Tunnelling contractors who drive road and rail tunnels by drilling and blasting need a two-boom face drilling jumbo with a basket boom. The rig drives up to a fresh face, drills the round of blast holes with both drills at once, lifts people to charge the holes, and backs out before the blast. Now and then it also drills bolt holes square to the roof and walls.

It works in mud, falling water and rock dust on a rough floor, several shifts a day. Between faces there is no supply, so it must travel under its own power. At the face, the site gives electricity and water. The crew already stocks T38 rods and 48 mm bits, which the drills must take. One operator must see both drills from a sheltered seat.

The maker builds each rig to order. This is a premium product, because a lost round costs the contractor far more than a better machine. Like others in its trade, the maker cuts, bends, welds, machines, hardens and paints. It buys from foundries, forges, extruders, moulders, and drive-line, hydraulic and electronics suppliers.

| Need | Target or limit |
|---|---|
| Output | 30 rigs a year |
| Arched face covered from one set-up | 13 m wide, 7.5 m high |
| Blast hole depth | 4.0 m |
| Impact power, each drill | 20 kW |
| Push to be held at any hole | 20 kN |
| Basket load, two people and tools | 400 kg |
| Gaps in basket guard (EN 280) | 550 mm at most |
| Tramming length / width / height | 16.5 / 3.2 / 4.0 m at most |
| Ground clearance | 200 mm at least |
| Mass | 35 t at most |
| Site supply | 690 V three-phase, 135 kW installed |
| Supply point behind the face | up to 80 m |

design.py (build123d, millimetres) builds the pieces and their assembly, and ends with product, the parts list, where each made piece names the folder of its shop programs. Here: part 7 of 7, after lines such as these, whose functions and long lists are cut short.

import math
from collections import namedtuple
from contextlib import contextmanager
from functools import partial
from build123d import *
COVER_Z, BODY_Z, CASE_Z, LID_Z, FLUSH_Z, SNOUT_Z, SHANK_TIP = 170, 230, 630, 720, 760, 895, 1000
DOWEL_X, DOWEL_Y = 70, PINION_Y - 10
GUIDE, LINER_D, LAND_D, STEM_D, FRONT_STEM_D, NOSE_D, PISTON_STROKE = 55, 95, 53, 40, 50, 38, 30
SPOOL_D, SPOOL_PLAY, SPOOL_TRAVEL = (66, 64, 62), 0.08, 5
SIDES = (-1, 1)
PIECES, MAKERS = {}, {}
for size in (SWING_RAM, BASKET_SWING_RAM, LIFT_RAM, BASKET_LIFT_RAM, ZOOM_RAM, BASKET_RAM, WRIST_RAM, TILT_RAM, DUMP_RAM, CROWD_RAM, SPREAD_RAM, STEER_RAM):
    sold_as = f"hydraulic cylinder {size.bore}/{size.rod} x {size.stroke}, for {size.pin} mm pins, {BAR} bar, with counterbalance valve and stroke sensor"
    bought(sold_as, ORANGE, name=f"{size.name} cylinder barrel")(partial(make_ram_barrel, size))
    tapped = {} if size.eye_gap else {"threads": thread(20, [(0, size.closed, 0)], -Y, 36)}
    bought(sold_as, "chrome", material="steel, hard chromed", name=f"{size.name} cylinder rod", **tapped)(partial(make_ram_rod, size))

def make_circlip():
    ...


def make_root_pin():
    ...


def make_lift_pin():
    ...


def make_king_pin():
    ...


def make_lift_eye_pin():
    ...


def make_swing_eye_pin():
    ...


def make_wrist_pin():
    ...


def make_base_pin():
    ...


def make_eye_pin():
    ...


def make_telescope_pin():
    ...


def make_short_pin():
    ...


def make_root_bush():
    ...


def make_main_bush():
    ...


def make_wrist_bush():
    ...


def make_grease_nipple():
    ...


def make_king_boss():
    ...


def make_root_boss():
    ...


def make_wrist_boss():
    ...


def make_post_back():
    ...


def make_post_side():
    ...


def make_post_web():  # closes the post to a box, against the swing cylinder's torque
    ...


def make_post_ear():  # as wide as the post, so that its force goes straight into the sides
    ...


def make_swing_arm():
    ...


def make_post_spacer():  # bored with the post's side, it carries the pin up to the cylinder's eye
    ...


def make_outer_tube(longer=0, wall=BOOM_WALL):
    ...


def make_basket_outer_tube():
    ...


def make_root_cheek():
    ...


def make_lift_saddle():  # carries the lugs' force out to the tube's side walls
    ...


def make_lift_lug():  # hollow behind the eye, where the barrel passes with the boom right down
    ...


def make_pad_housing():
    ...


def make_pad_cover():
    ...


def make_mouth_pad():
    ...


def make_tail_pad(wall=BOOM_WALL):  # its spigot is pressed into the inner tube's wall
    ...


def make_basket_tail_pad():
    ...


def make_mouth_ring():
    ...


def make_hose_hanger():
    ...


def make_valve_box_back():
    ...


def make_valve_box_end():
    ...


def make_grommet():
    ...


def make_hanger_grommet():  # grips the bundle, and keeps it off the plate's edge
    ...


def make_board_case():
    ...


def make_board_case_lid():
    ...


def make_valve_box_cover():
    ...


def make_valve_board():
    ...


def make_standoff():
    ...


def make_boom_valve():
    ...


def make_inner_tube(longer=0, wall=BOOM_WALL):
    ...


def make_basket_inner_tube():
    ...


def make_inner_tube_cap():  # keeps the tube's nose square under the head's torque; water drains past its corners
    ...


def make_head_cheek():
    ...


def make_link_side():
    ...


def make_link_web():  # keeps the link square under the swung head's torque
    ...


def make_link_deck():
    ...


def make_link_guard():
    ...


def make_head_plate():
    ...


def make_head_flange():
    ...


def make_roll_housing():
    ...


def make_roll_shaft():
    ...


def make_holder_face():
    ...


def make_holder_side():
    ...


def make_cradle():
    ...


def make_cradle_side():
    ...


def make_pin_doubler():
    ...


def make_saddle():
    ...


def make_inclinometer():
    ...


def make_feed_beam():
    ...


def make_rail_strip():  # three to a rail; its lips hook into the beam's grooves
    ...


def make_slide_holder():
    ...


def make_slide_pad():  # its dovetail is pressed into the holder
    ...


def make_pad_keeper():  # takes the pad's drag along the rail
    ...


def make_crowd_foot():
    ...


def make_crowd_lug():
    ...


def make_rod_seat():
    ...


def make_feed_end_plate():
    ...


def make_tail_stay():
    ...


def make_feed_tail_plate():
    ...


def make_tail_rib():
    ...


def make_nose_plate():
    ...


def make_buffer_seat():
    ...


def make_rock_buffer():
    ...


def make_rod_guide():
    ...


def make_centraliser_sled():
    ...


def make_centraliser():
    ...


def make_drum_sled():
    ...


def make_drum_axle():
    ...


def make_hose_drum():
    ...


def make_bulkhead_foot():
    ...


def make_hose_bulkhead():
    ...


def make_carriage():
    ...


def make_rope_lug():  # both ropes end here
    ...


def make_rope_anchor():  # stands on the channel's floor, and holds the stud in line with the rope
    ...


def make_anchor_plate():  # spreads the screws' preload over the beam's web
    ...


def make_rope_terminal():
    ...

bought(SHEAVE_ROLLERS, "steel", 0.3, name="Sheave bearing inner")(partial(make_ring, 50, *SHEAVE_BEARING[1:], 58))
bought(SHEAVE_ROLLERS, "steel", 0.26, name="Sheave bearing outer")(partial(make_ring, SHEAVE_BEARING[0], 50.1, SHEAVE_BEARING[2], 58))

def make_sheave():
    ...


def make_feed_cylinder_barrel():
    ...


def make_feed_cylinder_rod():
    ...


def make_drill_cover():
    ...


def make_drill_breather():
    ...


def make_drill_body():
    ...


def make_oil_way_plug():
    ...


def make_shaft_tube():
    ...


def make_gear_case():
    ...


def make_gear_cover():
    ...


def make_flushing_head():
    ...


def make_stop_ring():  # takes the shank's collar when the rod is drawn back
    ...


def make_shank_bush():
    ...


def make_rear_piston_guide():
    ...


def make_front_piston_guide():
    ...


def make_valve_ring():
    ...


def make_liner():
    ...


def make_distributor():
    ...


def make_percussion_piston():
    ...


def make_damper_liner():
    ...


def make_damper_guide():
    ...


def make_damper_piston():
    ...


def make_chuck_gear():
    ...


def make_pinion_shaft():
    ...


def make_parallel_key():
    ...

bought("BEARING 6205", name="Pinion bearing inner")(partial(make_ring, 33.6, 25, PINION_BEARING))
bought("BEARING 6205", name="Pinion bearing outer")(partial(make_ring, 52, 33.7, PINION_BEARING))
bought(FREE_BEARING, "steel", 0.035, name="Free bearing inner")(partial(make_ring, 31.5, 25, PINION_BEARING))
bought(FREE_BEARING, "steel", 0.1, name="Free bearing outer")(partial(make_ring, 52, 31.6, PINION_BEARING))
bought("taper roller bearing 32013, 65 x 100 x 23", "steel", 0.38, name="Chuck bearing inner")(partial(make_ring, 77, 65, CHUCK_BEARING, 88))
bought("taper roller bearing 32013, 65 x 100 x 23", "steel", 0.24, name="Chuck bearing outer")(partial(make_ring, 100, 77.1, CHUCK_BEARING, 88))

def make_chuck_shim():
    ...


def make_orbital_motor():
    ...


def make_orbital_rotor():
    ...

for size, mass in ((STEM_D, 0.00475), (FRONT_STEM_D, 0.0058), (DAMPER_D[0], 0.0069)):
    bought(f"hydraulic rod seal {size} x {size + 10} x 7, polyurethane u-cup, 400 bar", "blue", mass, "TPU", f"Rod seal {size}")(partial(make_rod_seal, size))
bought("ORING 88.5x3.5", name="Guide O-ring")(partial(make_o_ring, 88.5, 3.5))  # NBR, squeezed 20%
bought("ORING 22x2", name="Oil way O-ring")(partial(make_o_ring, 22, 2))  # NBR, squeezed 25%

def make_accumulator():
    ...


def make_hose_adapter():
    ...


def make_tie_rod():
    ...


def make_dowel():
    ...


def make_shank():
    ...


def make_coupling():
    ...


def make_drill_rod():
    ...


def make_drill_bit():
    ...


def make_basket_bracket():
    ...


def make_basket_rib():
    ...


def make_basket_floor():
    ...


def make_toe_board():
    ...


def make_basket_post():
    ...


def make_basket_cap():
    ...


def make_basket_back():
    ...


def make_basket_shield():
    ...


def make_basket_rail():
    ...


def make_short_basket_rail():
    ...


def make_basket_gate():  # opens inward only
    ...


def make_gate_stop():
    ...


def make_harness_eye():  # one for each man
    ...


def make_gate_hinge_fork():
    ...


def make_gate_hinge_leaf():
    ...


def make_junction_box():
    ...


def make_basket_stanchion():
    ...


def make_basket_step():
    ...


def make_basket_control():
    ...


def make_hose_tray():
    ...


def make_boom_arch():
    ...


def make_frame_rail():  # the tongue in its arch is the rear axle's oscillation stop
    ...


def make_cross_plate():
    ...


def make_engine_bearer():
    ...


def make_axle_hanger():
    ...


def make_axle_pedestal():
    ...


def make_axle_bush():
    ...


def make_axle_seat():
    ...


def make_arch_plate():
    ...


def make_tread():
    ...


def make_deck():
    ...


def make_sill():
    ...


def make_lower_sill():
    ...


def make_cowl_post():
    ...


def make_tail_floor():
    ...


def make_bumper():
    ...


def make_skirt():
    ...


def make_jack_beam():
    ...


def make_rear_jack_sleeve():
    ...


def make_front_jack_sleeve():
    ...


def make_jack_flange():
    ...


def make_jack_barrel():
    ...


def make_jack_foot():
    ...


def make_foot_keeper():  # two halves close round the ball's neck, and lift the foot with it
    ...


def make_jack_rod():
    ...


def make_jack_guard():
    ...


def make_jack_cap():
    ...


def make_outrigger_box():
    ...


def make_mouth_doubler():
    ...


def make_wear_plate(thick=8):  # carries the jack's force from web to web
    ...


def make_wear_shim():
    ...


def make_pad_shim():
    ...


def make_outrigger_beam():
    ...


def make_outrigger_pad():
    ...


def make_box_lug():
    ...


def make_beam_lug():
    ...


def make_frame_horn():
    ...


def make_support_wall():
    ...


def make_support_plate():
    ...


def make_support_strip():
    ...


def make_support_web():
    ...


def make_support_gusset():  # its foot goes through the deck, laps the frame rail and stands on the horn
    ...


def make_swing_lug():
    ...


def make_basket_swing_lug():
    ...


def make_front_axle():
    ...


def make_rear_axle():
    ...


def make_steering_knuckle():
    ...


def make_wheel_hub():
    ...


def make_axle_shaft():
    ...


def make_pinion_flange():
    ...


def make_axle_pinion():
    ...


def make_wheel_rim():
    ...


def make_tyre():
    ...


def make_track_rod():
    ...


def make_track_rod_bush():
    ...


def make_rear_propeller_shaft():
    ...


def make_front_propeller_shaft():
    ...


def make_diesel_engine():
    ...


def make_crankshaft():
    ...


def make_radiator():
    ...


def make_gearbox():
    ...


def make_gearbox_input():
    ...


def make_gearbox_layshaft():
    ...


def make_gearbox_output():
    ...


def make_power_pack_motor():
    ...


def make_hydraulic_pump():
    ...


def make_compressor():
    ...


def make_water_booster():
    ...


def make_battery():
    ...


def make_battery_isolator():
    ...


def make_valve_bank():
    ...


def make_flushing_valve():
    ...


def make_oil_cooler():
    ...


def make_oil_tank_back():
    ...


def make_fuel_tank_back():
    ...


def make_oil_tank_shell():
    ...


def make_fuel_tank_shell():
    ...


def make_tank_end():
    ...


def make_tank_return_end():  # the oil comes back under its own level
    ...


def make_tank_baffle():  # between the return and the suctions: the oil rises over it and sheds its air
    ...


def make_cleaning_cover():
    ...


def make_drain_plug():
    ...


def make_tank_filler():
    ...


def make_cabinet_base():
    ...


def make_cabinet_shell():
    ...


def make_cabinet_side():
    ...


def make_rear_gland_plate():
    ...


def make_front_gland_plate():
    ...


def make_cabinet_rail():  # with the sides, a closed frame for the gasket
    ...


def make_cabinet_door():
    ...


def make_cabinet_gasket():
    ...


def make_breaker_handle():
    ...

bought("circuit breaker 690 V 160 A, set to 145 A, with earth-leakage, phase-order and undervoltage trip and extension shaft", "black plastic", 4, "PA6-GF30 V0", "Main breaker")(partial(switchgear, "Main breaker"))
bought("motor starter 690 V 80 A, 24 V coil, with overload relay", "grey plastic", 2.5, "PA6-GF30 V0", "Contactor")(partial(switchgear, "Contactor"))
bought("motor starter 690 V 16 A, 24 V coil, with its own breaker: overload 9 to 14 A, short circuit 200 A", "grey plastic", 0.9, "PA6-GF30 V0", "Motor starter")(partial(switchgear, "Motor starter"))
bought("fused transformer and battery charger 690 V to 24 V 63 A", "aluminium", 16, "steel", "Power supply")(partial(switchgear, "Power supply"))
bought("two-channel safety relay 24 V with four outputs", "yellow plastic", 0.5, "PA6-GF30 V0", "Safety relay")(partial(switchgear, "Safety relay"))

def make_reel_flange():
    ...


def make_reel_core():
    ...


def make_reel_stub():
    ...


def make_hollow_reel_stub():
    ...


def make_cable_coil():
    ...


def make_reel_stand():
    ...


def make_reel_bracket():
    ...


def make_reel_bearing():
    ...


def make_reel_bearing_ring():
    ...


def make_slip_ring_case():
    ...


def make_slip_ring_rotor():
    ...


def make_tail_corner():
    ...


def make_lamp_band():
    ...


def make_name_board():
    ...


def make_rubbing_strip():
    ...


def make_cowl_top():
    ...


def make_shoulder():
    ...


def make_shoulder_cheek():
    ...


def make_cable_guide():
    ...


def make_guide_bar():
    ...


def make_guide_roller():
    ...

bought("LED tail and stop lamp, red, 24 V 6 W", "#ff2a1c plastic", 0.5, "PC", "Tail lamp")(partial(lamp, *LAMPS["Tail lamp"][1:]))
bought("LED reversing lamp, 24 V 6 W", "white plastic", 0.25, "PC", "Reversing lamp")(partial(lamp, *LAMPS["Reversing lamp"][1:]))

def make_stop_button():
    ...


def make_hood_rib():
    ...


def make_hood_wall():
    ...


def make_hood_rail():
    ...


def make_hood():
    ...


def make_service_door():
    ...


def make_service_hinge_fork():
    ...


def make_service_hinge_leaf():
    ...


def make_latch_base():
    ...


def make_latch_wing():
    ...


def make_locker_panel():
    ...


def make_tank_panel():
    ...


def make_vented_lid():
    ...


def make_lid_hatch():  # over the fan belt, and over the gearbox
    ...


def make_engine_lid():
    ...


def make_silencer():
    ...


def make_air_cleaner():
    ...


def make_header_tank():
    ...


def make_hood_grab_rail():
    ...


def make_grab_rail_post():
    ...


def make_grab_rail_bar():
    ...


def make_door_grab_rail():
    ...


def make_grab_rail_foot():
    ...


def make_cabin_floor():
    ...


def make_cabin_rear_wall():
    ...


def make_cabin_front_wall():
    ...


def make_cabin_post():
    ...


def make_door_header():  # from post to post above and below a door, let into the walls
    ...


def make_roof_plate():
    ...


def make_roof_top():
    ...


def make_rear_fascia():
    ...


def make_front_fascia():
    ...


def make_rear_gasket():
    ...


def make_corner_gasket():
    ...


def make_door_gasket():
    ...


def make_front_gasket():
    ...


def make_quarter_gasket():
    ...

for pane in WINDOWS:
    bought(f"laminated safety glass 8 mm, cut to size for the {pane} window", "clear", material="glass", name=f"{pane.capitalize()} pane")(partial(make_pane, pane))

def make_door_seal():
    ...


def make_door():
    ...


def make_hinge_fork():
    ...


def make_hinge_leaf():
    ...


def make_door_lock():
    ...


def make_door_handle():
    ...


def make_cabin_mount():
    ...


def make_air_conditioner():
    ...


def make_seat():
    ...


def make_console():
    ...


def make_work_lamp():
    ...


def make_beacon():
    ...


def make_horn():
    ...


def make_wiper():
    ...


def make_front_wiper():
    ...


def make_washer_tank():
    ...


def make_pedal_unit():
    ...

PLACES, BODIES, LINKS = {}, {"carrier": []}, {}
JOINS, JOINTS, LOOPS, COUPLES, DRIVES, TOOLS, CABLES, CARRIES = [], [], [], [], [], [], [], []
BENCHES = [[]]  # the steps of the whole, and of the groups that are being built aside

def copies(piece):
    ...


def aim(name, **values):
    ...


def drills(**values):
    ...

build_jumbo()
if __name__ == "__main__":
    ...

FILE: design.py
    assembly = Compound(children=[
        *copies(make_frame_rail),  # Frame rail
        *copies(make_cross_plate),  # Cross plate
        *copies(make_axle_hanger),  # Axle hanger
        *copies(make_engine_bearer),  # Engine bearer
        *copies(make_jack_beam),  # Jack beam
        *copies(make_rear_jack_sleeve),  # Rear jack sleeve
        *copies(make_arch_plate),  # Arch plate
        *copies(make_tread),  # Tread
        *copies(make_lower_sill),  # Lower sill
        *copies(make_frame_horn),  # Frame horn
        *copies(make_axle_seat),  # Axle seat
        *copies(make_tail_floor),  # Tail floor
        *copies(make_bumper),  # Bumper
        *copies(make_skirt),  # Skirt
        *copies(make_outrigger_box),  # Outrigger box
        *copies(make_mouth_doubler),  # Mouth doubler
        *copies(make_box_lug),  # Box lug
        *copies(make_deck),  # Deck
        *copies(make_reel_stand),  # Reel stand
        *copies(make_support_wall),  # Support wall
        *copies(make_swing_lug),  # Swing lug
        *copies(make_basket_swing_lug),  # Basket swing lug
        *copies(make_support_plate),  # Support plate
        *copies(make_support_strip),  # Support strip
        *copies(make_support_web),  # Support web
        *copies(make_hood_wall),  # Hood wall
        *copies(make_support_gusset),  # Support gusset
        *copies(make_hood_rib),  # Hood rib
        *copies(make_cowl_post),  # Cowl post
        *copies(make_sill),  # Sill
        *copies(make_hood_rail),  # Hood rail
        *copies(make_hood_grab_rail),  # Hood grab rail
        *copies(make_grab_rail_post),  # Grab rail post
        *copies(make_grab_rail_bar),  # Grab rail bar
        *copies(make_jack_barrel),  # Jack barrel
        *copies(make_jack_rod),  # Jack rod
        *copies("Cap screw M16x45"),  # Cap screw M16x45
        *copies(make_jack_foot),  # Jack foot
        *copies(make_foot_keeper),  # Foot keeper
        *copies("Bolt M8x20"),  # Bolt M8x20
        *copies("Outrigger cylinder barrel"),  # Outrigger cylinder barrel
        *copies("Outrigger cylinder rod"),  # Outrigger cylinder rod
        *copies(make_short_pin),  # Short pin
        *copies("Bolt M10x22"),  # Bolt M10x22
        *copies(make_outrigger_beam),  # Outrigger beam
        *copies(make_front_jack_sleeve),  # Front jack sleeve
        *copies(make_jack_flange),  # Jack flange
        *copies(make_beam_lug),  # Beam lug
        *copies(make_rod_seat),  # Rod seat
        *copies(make_wear_shim),  # Wear shim
        *copies(make_wear_plate),  # Wear plate
        *copies(make_pad_shim),  # Pad shim
        *copies(make_outrigger_pad),  # Outrigger pad
        *copies("Bolt M20x45"),  # Bolt M20x45
        *copies(make_jack_guard),  # Jack guard
        *copies(make_jack_cap),  # Jack cap
        *copies("Bolt M12x30"),  # Bolt M12x30
        *copies(make_front_axle),  # Front axle
        *copies(make_axle_pinion),  # Axle pinion
        *copies(make_rear_axle),  # Rear axle
        *copies(make_axle_shaft),  # Axle shaft
        *copies(make_steering_knuckle),  # Steering knuckle
        *copies(make_wheel_hub),  # Wheel hub
        *copies("Bolt M24x70"),  # Bolt M24x70
        *copies(make_axle_pedestal),  # Axle pedestal
        *copies(make_axle_bush),  # Axle bush
        *copies(make_track_rod),  # Track rod
        *copies(make_track_rod_bush),  # Track rod bush
        *copies("Steering cylinder barrel"),  # Steering cylinder barrel
        *copies("Steering cylinder rod"),  # Steering cylinder rod
        *copies("Cap screw M20x100"),  # Cap screw M20x100
        *copies("Cap screw M20x55"),  # Cap screw M20x55
        *copies(make_pinion_flange),  # Pinion flange
        *copies(make_diesel_engine),  # Diesel engine
        *copies(make_crankshaft),  # Crankshaft
        *copies(make_gearbox),  # Gearbox
        *copies(make_gearbox_input),  # Gearbox input
        *copies(make_gearbox_layshaft),  # Gearbox layshaft
        *copies(make_gearbox_output),  # Gearbox output
        *copies(make_radiator),  # Radiator
        *copies(make_rear_propeller_shaft),  # Rear propeller shaft
        *copies(make_front_propeller_shaft),  # Front propeller shaft
        *copies(make_reel_core),  # Reel core
        *copies(make_reel_flange),  # Reel flange
        *copies(make_reel_stub),  # Reel stub
        *copies(make_hollow_reel_stub),  # Hollow reel stub
        *copies(make_cable_coil),  # Cable coil
        *copies(make_reel_bearing),  # Reel bearing
        *copies(make_reel_bearing_ring),  # Reel bearing ring
        *copies("Bolt M16x50"),  # Bolt M16x50
        *copies(make_parallel_key),  # Parallel key
        *copies(make_reel_bracket),  # Reel bracket
        *copies(make_orbital_motor),  # Orbital motor
        *copies(make_orbital_rotor),  # Orbital rotor
        *copies("Cap screw M12x35"),  # Cap screw M12x35
        *copies(make_slip_ring_case),  # Slip ring case
        *copies(make_slip_ring_rotor),  # Slip ring rotor
        *copies(make_water_booster),  # Water booster
        *copies(make_oil_tank_back),  # Oil tank back
        *copies(make_oil_tank_shell),  # Oil tank shell
        *copies(make_tank_baffle),  # Tank baffle
        *copies(make_tank_return_end),  # Tank return end
        *copies(make_tank_end),  # Tank end
        *copies(make_drain_plug),  # Drain plug
        *copies(make_cleaning_cover),  # Cleaning cover
        *copies("Bolt M6x14"),  # Bolt M6x14
        *copies(make_tank_filler),  # Tank filler
        *copies(make_power_pack_motor),  # Power pack motor
        *copies(make_hydraulic_pump),  # Hydraulic pump
        *copies("Bolt M20x70"),  # Bolt M20x70
        *copies("Nut M20"),  # Nut M20
        *copies(make_battery),  # Battery
        *copies(make_fuel_tank_back),  # Fuel tank back
        *copies(make_fuel_tank_shell),  # Fuel tank shell
        *copies(make_compressor),  # Compressor
        *copies(make_cabinet_base),  # Cabinet base
        *copies(make_cabinet_side),  # Cabinet side
        *copies(make_cabinet_shell),  # Cabinet shell
        *copies(make_rear_gland_plate),  # Rear gland plate
        *copies(make_front_gland_plate),  # Front gland plate
        *copies(make_cabinet_rail),  # Cabinet rail
        *copies("Cable gland M50"),  # Cable gland M50
        *copies("Cable gland M40"),  # Cable gland M40
        *copies("Cable gland M25"),  # Cable gland M25
        *copies("Cable gland M20"),  # Cable gland M20
        *copies("Cable gland M16"),  # Cable gland M16
        *copies("Nut M10"),  # Nut M10
        *copies("Main breaker"),  # Main breaker
        *copies("Contactor"),  # Contactor
        *copies("Motor starter"),  # Motor starter
        *copies("Power supply"),  # Power supply
        *copies("Safety relay"),  # Safety relay
        *copies(make_cabinet_door),  # Cabinet door
        *copies(make_cabinet_gasket),  # Cabinet gasket
        *copies("Nut M6"),  # Nut M6
        *copies(make_breaker_handle),  # Breaker handle
        *copies("Bolt M6x20"),  # Bolt M6x20
        *copies(make_oil_cooler),  # Oil cooler
        *copies(make_valve_bank),  # Valve bank
        *copies(make_flushing_valve),  # Flushing valve
        *copies(make_battery_isolator),  # Battery isolator
        *copies(make_lamp_band),  # Lamp band
        *copies(make_cowl_top),  # Cowl top
        *copies(make_tail_corner),  # Tail corner
        *copies(make_shoulder_cheek),  # Shoulder cheek
        *copies(make_shoulder),  # Shoulder
        *copies(make_name_board),  # Name board
        *copies(make_rubbing_strip),  # Rubbing strip
        *copies(make_cable_guide),  # Cable guide
        *copies(make_guide_bar),  # Guide bar
        *copies(make_guide_roller),  # Guide roller
        *copies(make_stop_button),  # Stop button
        *copies("Tail lamp"),  # Tail lamp
        *copies("Reversing lamp"),  # Reversing lamp
        *copies(make_vented_lid),  # Vented lid
        *copies(make_service_hinge_fork),  # Service hinge fork
        *copies(make_latch_base),  # Latch base
        *copies(make_lid_hatch),  # Lid hatch
        *copies(make_service_hinge_leaf),  # Service hinge leaf
        *copies(make_latch_wing),  # Latch wing
        *copies(make_engine_lid),  # Engine lid
        *copies(make_hood),  # Hood
        *copies(make_service_door),  # Service door
        *copies(make_locker_panel),  # Locker panel
        *copies(make_tank_panel),  # Tank panel
        *copies(make_silencer),  # Silencer
        *copies(make_air_cleaner),  # Air cleaner
        *copies(make_header_tank),  # Header tank
        *copies(make_cabin_floor),  # Cabin floor
        *copies(make_cabin_post),  # Cabin post
        *copies(make_cabin_rear_wall),  # Cabin rear wall
        *copies(make_cabin_front_wall),  # Cabin front wall
        *copies(make_door_header),  # Door header
        *copies(make_roof_plate),  # Roof plate
        *copies(make_rear_fascia),  # Rear fascia
        *copies(make_front_fascia),  # Front fascia
        *copies(make_roof_top),  # Roof top
        *copies(make_air_conditioner),  # Air conditioner
        *copies(make_cabin_mount),  # Cabin mount
        *copies(make_washer_tank),  # Washer tank
        *copies(make_console),  # Console
        *copies(make_pedal_unit),  # Pedal unit
        *copies(make_seat),  # Seat
        *copies(make_grab_rail_foot),  # Grab rail foot
        *copies(make_door_grab_rail),  # Door grab rail
        *copies(make_door),  # Door
        *copies(make_door_seal),  # Door seal
        *copies(make_hinge_fork),  # Hinge fork
        *copies(make_hinge_leaf),  # Hinge leaf
        *copies(make_door_lock),  # Door lock
        *copies(make_door_handle),  # Door handle
        *copies(make_door_gasket),  # Door gasket
        *copies("Door pane"),  # Door pane
        *copies(make_beacon),  # Beacon
        *copies(make_horn),  # Horn
        *copies(make_rear_gasket),  # Rear gasket
        *copies("Rear pane"),  # Rear pane
        *copies(make_corner_gasket),  # Corner gasket
        *copies("Corner pane"),  # Corner pane
        *copies(make_quarter_gasket),  # Quarter gasket
        *copies("Quarter pane"),  # Quarter pane
        *copies(make_front_gasket),  # Front gasket
        *copies("Front pane"),  # Front pane
        *copies(make_work_lamp),  # Work lamp
        *copies(make_wiper),  # Wiper
        *copies(make_front_wiper),  # Front wiper
        *copies("Swing cylinder barrel"),  # Swing cylinder barrel
        *copies("Swing cylinder rod"),  # Swing cylinder rod
        *copies(make_swing_eye_pin),  # Swing eye pin
        *copies(make_post_back),  # Post back
        *copies(make_post_side),  # Post side
        *copies(make_post_spacer),  # Post spacer
        *copies(make_post_web),  # Post web
        *copies(make_post_ear),  # Post ear
        *copies(make_king_boss),  # King boss
        *copies(make_swing_arm),  # Swing arm
        *copies(make_grease_nipple),  # Grease nipple
        *copies(make_main_bush),  # Main bush
        *copies(make_king_pin),  # King pin
        *copies("Basket swing cylinder barrel"),  # Basket swing cylinder barrel
        *copies("Basket swing cylinder rod"),  # Basket swing cylinder rod
        *copies(make_basket_outer_tube),  # Basket outer tube
        *copies(make_root_cheek),  # Root cheek
        *copies(make_root_boss),  # Root boss
        *copies(make_lift_saddle),  # Lift saddle
        *copies(make_lift_lug),  # Lift lug
        *copies(make_pad_housing),  # Pad housing
        *copies(make_mouth_ring),  # Mouth ring
        *copies(make_valve_box_back),  # Valve box back
        *copies(make_valve_box_end),  # Valve box end
        *copies(make_hose_tray),  # Hose tray
        *copies(make_boom_arch),  # Boom arch
        *copies(make_root_bush),  # Root bush
        *copies(make_basket_inner_tube),  # Basket inner tube
        *copies(make_head_cheek),  # Head cheek
        *copies(make_hose_hanger),  # Hose hanger
        *copies(make_hanger_grommet),  # Hanger grommet
        *copies(make_basket_tail_pad),  # Basket tail pad
        *copies(make_tail_pad),  # Tail pad
        *copies("Basket telescope cylinder barrel"),  # Basket telescope cylinder barrel
        *copies("Basket telescope cylinder rod"),  # Basket telescope cylinder rod
        *copies(make_base_pin),  # Base pin
        *copies(make_telescope_pin),  # Telescope pin
        *copies(make_mouth_pad),  # Mouth pad
        *copies(make_pad_cover),  # Pad cover
        *copies(make_grommet),  # Grommet
        *copies(make_board_case),  # Board case
        *copies(make_standoff),  # Standoff
        *copies(make_valve_board),  # Valve board
        *copies("Cap screw M3x6"),  # Cap screw M3x6
        *copies(make_board_case_lid),  # Board case lid
        *copies("Cap screw M3x10"),  # Cap screw M3x10
        *copies(make_boom_valve),  # Boom valve
        *copies(make_valve_box_cover),  # Valve box cover
        *copies(make_root_pin),  # Root pin
        *copies("Basket lift cylinder barrel"),  # Basket lift cylinder barrel
        *copies("Basket lift cylinder rod"),  # Basket lift cylinder rod
        *copies(make_lift_pin),  # Lift pin
        *copies(make_lift_eye_pin),  # Lift eye pin
        *copies(make_basket_floor),  # Basket floor
        *copies(make_basket_bracket),  # Basket bracket
        *copies(make_wrist_boss),  # Wrist boss
        *copies(make_basket_rib),  # Basket rib
        *copies(make_basket_step),  # Basket step
        *copies(make_basket_post),  # Basket post
        *copies(make_basket_back),  # Basket back
        *copies(make_basket_shield),  # Basket shield
        *copies(make_basket_cap),  # Basket cap
        *copies(make_basket_stanchion),  # Basket stanchion
        *copies(make_toe_board),  # Toe board
        *copies(make_basket_rail),  # Basket rail
        *copies(make_harness_eye),  # Harness eye
        *copies(make_short_basket_rail),  # Short basket rail
        *copies(make_gate_stop),  # Gate stop
        *copies(make_gate_hinge_fork),  # Gate hinge fork
        *copies(make_gate_hinge_leaf),  # Gate hinge leaf
        *copies(make_basket_gate),  # Basket gate
        *copies(make_wrist_bush),  # Wrist bush
        *copies(make_basket_control),  # Basket control
        *copies(make_junction_box),  # Junction box
        *copies(make_wrist_pin),  # Wrist pin
        *copies("Wrist cylinder barrel"),  # Wrist cylinder barrel
        *copies("Wrist cylinder rod"),  # Wrist cylinder rod
        *copies(make_eye_pin),  # Eye pin
        *copies(make_outer_tube),  # Outer tube
        *copies(make_inner_tube),  # Inner tube
        *copies(make_inner_tube_cap),  # Inner tube cap
        *copies("Telescope cylinder barrel"),  # Telescope cylinder barrel
        *copies("Telescope cylinder rod"),  # Telescope cylinder rod
        *copies("Lift cylinder barrel"),  # Lift cylinder barrel
        *copies("Lift cylinder rod"),  # Lift cylinder rod
        *copies(make_link_side),  # Link side
        *copies(make_link_web),  # Link web
        *copies(make_link_deck),  # Link deck
        *copies(make_link_guard),  # Link guard
        *copies("Head tilt cylinder barrel"),  # Head tilt cylinder barrel
        *copies("Head tilt cylinder rod"),  # Head tilt cylinder rod
        *copies(make_head_flange),  # Head flange
        *copies(make_head_plate),  # Head plate
        *copies(make_roll_housing),  # Roll housing
        *copies(make_roll_shaft),  # Roll shaft
        *copies("Cap screw M20x50"),  # Cap screw M20x50
        *copies(make_holder_face),  # Holder face
        *copies(make_holder_side),  # Holder side
        *copies(make_cradle),  # Cradle
        *copies(make_cradle_side),  # Cradle side
        *copies(make_pin_doubler),  # Pin doubler
        *copies(make_saddle),  # Saddle
        *copies(make_inclinometer),  # Inclinometer
        *copies("Feed tilt cylinder barrel"),  # Feed tilt cylinder barrel
        *copies("Feed tilt cylinder rod"),  # Feed tilt cylinder rod
        *copies("Extension cylinder barrel"),  # Extension cylinder barrel
        *copies("Extension cylinder rod"),  # Extension cylinder rod
        *copies(make_feed_beam),  # Feed beam
        *copies(make_rail_strip),  # Rail strip
        *copies(make_rope_terminal),  # Rope terminal
        *copies("Nut M16"),  # Nut M16
        *copies(make_rope_anchor),  # Rope anchor
        *copies(make_anchor_plate),  # Anchor plate
        *copies(make_feed_cylinder_rod),  # Feed cylinder rod
        *copies(make_feed_cylinder_barrel),  # Feed cylinder barrel
        *copies(make_sheave),  # Sheave
        *copies("Sheave bearing outer"),  # Sheave bearing outer
        *copies("Sheave bearing inner"),  # Sheave bearing inner
        *copies(make_circlip),  # Circlip
        *copies(make_feed_end_plate),  # Feed end plate
        *copies(make_tail_stay),  # Tail stay
        *copies(make_feed_tail_plate),  # Feed tail plate
        *copies(make_tail_rib),  # Tail rib
        *copies(make_crowd_foot),  # Crowd foot
        *copies(make_crowd_lug),  # Crowd lug
        *copies(make_drum_sled),  # Drum sled
        *copies(make_drum_axle),  # Drum axle
        *copies(make_centraliser_sled),  # Centraliser sled
        *copies(make_centraliser),  # Centraliser
        *copies(make_rod_guide),  # Rod guide
        *copies(make_slide_holder),  # Slide holder
        *copies(make_slide_pad),  # Slide pad
        *copies(make_pad_keeper),  # Pad keeper
        *copies(make_hose_drum),  # Hose drum
        *copies(make_gear_case),  # Gear case
        *copies(make_chuck_gear),  # Chuck gear
        *copies("Chuck bearing outer"),  # Chuck bearing outer
        *copies("Chuck bearing inner"),  # Chuck bearing inner
        *copies(make_pinion_shaft),  # Pinion shaft
        *copies("Pinion bearing outer"),  # Pinion bearing outer
        *copies("Pinion bearing inner"),  # Pinion bearing inner
        *copies("Free bearing outer"),  # Free bearing outer
        *copies("Free bearing inner"),  # Free bearing inner
        *copies(make_dowel),  # Dowel
        *copies(make_chuck_shim),  # Chuck shim
        *copies(make_gear_cover),  # Gear cover
        *copies(make_shank),  # Shank
        *copies(make_flushing_head),  # Flushing head
        *copies("Rod seal 40"),  # Rod seal 40
        *copies(make_stop_ring),  # Stop ring
        *copies(make_shank_bush),  # Shank bush
        *copies("Cap screw M16x65"),  # Cap screw M16x65
        *copies(make_damper_guide),  # Damper guide
        *copies("Rod seal 50"),  # Rod seal 50
        *copies("Guide O-ring"),  # Guide O-ring
        *copies(make_damper_piston),  # Damper piston
        *copies(make_damper_liner),  # Damper liner
        *copies("Rod seal 60"),  # Rod seal 60
        *copies(make_front_piston_guide),  # Front piston guide
        *copies(make_drill_body),  # Drill body
        *copies(make_oil_way_plug),  # Oil way plug
        *copies(make_liner),  # Liner
        *copies(make_percussion_piston),  # Percussion piston
        *copies(make_distributor),  # Distributor
        *copies(make_valve_ring),  # Valve ring
        *copies(make_rear_piston_guide),  # Rear piston guide
        *copies(make_shaft_tube),  # Shaft tube
        *copies(make_drill_cover),  # Drill cover
        *copies("Oil way O-ring"),  # Oil way O-ring
        *copies(make_tie_rod),  # Tie rod
        *copies(make_hose_adapter),  # Hose adapter
        *copies(make_drill_breather),  # Drill breather
        *copies(make_carriage),  # Carriage
        *copies(make_rope_lug),  # Rope lug
        *copies("Bolt M16x35"),  # Bolt M16x35
        *copies("Bolt M16x45"),  # Bolt M16x45
        *copies(make_accumulator),  # Accumulator
        *copies(make_bulkhead_foot),  # Bulkhead foot
        *copies(make_hose_bulkhead),  # Hose bulkhead
        *copies(make_nose_plate),  # Nose plate
        *copies(make_buffer_seat),  # Buffer seat
        *copies(make_rock_buffer),  # Rock buffer
        *copies(make_coupling),  # Coupling
        *copies(make_drill_rod),  # Drill rod
        *copies(make_drill_bit),  # Drill bit
        *copies(make_wheel_rim),  # Wheel rim
        *copies(make_tyre),  # Tyre
    ])

    product = {
        "name": "Two-boom tunnel face drilling jumbo with basket boom",
        "yearly": 30,
        "pieces": PIECES,
        "bodies": BODIES,
        "joins": JOINS,
        "joints": JOINTS,
        "loops": LOOPS,
        "couples": COUPLES,
        "drives": DRIVES,
        "tools": TOOLS,
        # 690 V three-phase, 140 A: trailing cable (44 mm) - reel - slip ring - 36 mm cable - main breaker. Two 80 A starters feed the power packs
        #   (58 A each, 28 mm cables); two 16 A starters with breakers of their own feed the compressor (9 A) and the water booster (12 A, both 14 mm).
        # Earth: a core in each of these cables; green straps join the cabinet's stud to its door and to the frame, and the cabin to the frame.
        # 24 V, 63 A: the cabinet's power supply or the engine's alternator, buffered by two batteries in series (16 and 14 mm cables, starter, isolator
        #   in the earth strap). A 14 mm cable feeds the console, and its fuses the roof lamps, wipers, washer, beacon, horn and air conditioner (50 A);
        #   8 mm the tail lamps.
        # 24 V and CAN, 12 mm: console - three valve banks - the board in each boom's sealed case (4 A), which drives four 0.8 A solenoids (8 mm lead).
        #   Each drill's bank switches its flushing valve (1 A, 8 mm). Stroke sensors and the jacks' pressure switches answer through their twin lines;
        #   roll sensor, inclinometer and basket station through the first bundle. Telescopes and feeds go out only with all four jacks under load.
        # Tramming: pedals (8 mm) - console - the engine's control unit (start, throttle) and the gearbox's shift valve (gear, direction), 12 mm each.
        # Stop loop: the two buttons at the tail (8 mm), the console's and the basket's (12 mm) in series to the safety relay. Its four outputs feed the
        #   starters' coils, the valve banks, the engine's control unit with its fuel valve (8 mm) and the shift valve (8 mm). At a stop the motors and
        #   the diesel stand, the gearbox falls to neutral, the counterbalance valves hold every cylinder, and the axles' springs brake.
        # Water: booster - cooler - each drill's flushing valve - third bundle - flushing head. Air: compressor - the same valve and bundle - gear case.
        "cables": CABLES,
        "carries": CARRIES,
        "tolerances": {name: {"features": [{"at": [s * DOWEL_X, DOWEL_Y, LID_Z + depth], "size": "H7", "position": 0.025} for s in SIDES]}
                       for name, depth in (("Gear case", -7), ("Gear cover", 7))},  # the dowel holes are reamed in one set-up with the bearing seats
        "order": BENCHES[0],
        "show": [
            {"move": drills(feed_cylinder=250, rotation=250, percussion=-PISTON_STROKE, distributor=SPOOL_TRAVEL), "seconds": 2.3, "steady": True},
            {"move": {**drills(feed_cylinder=0, rotation=500, percussion=0, distributor=0, feed_extension=-100, telescope=-500), "basket telescope": -500}, "seconds": 1.5},
            {"move": {**aim("right", lift=42, tilt=-40, roll=25), **aim("left", swing=16, slew=-14, roll=-20), **aim("basket", lift=40, tilt=-40)}, "seconds": 2.2}],
        "spec": {"grams": 31400000, "volts": 690, "watts": 135000},
    }
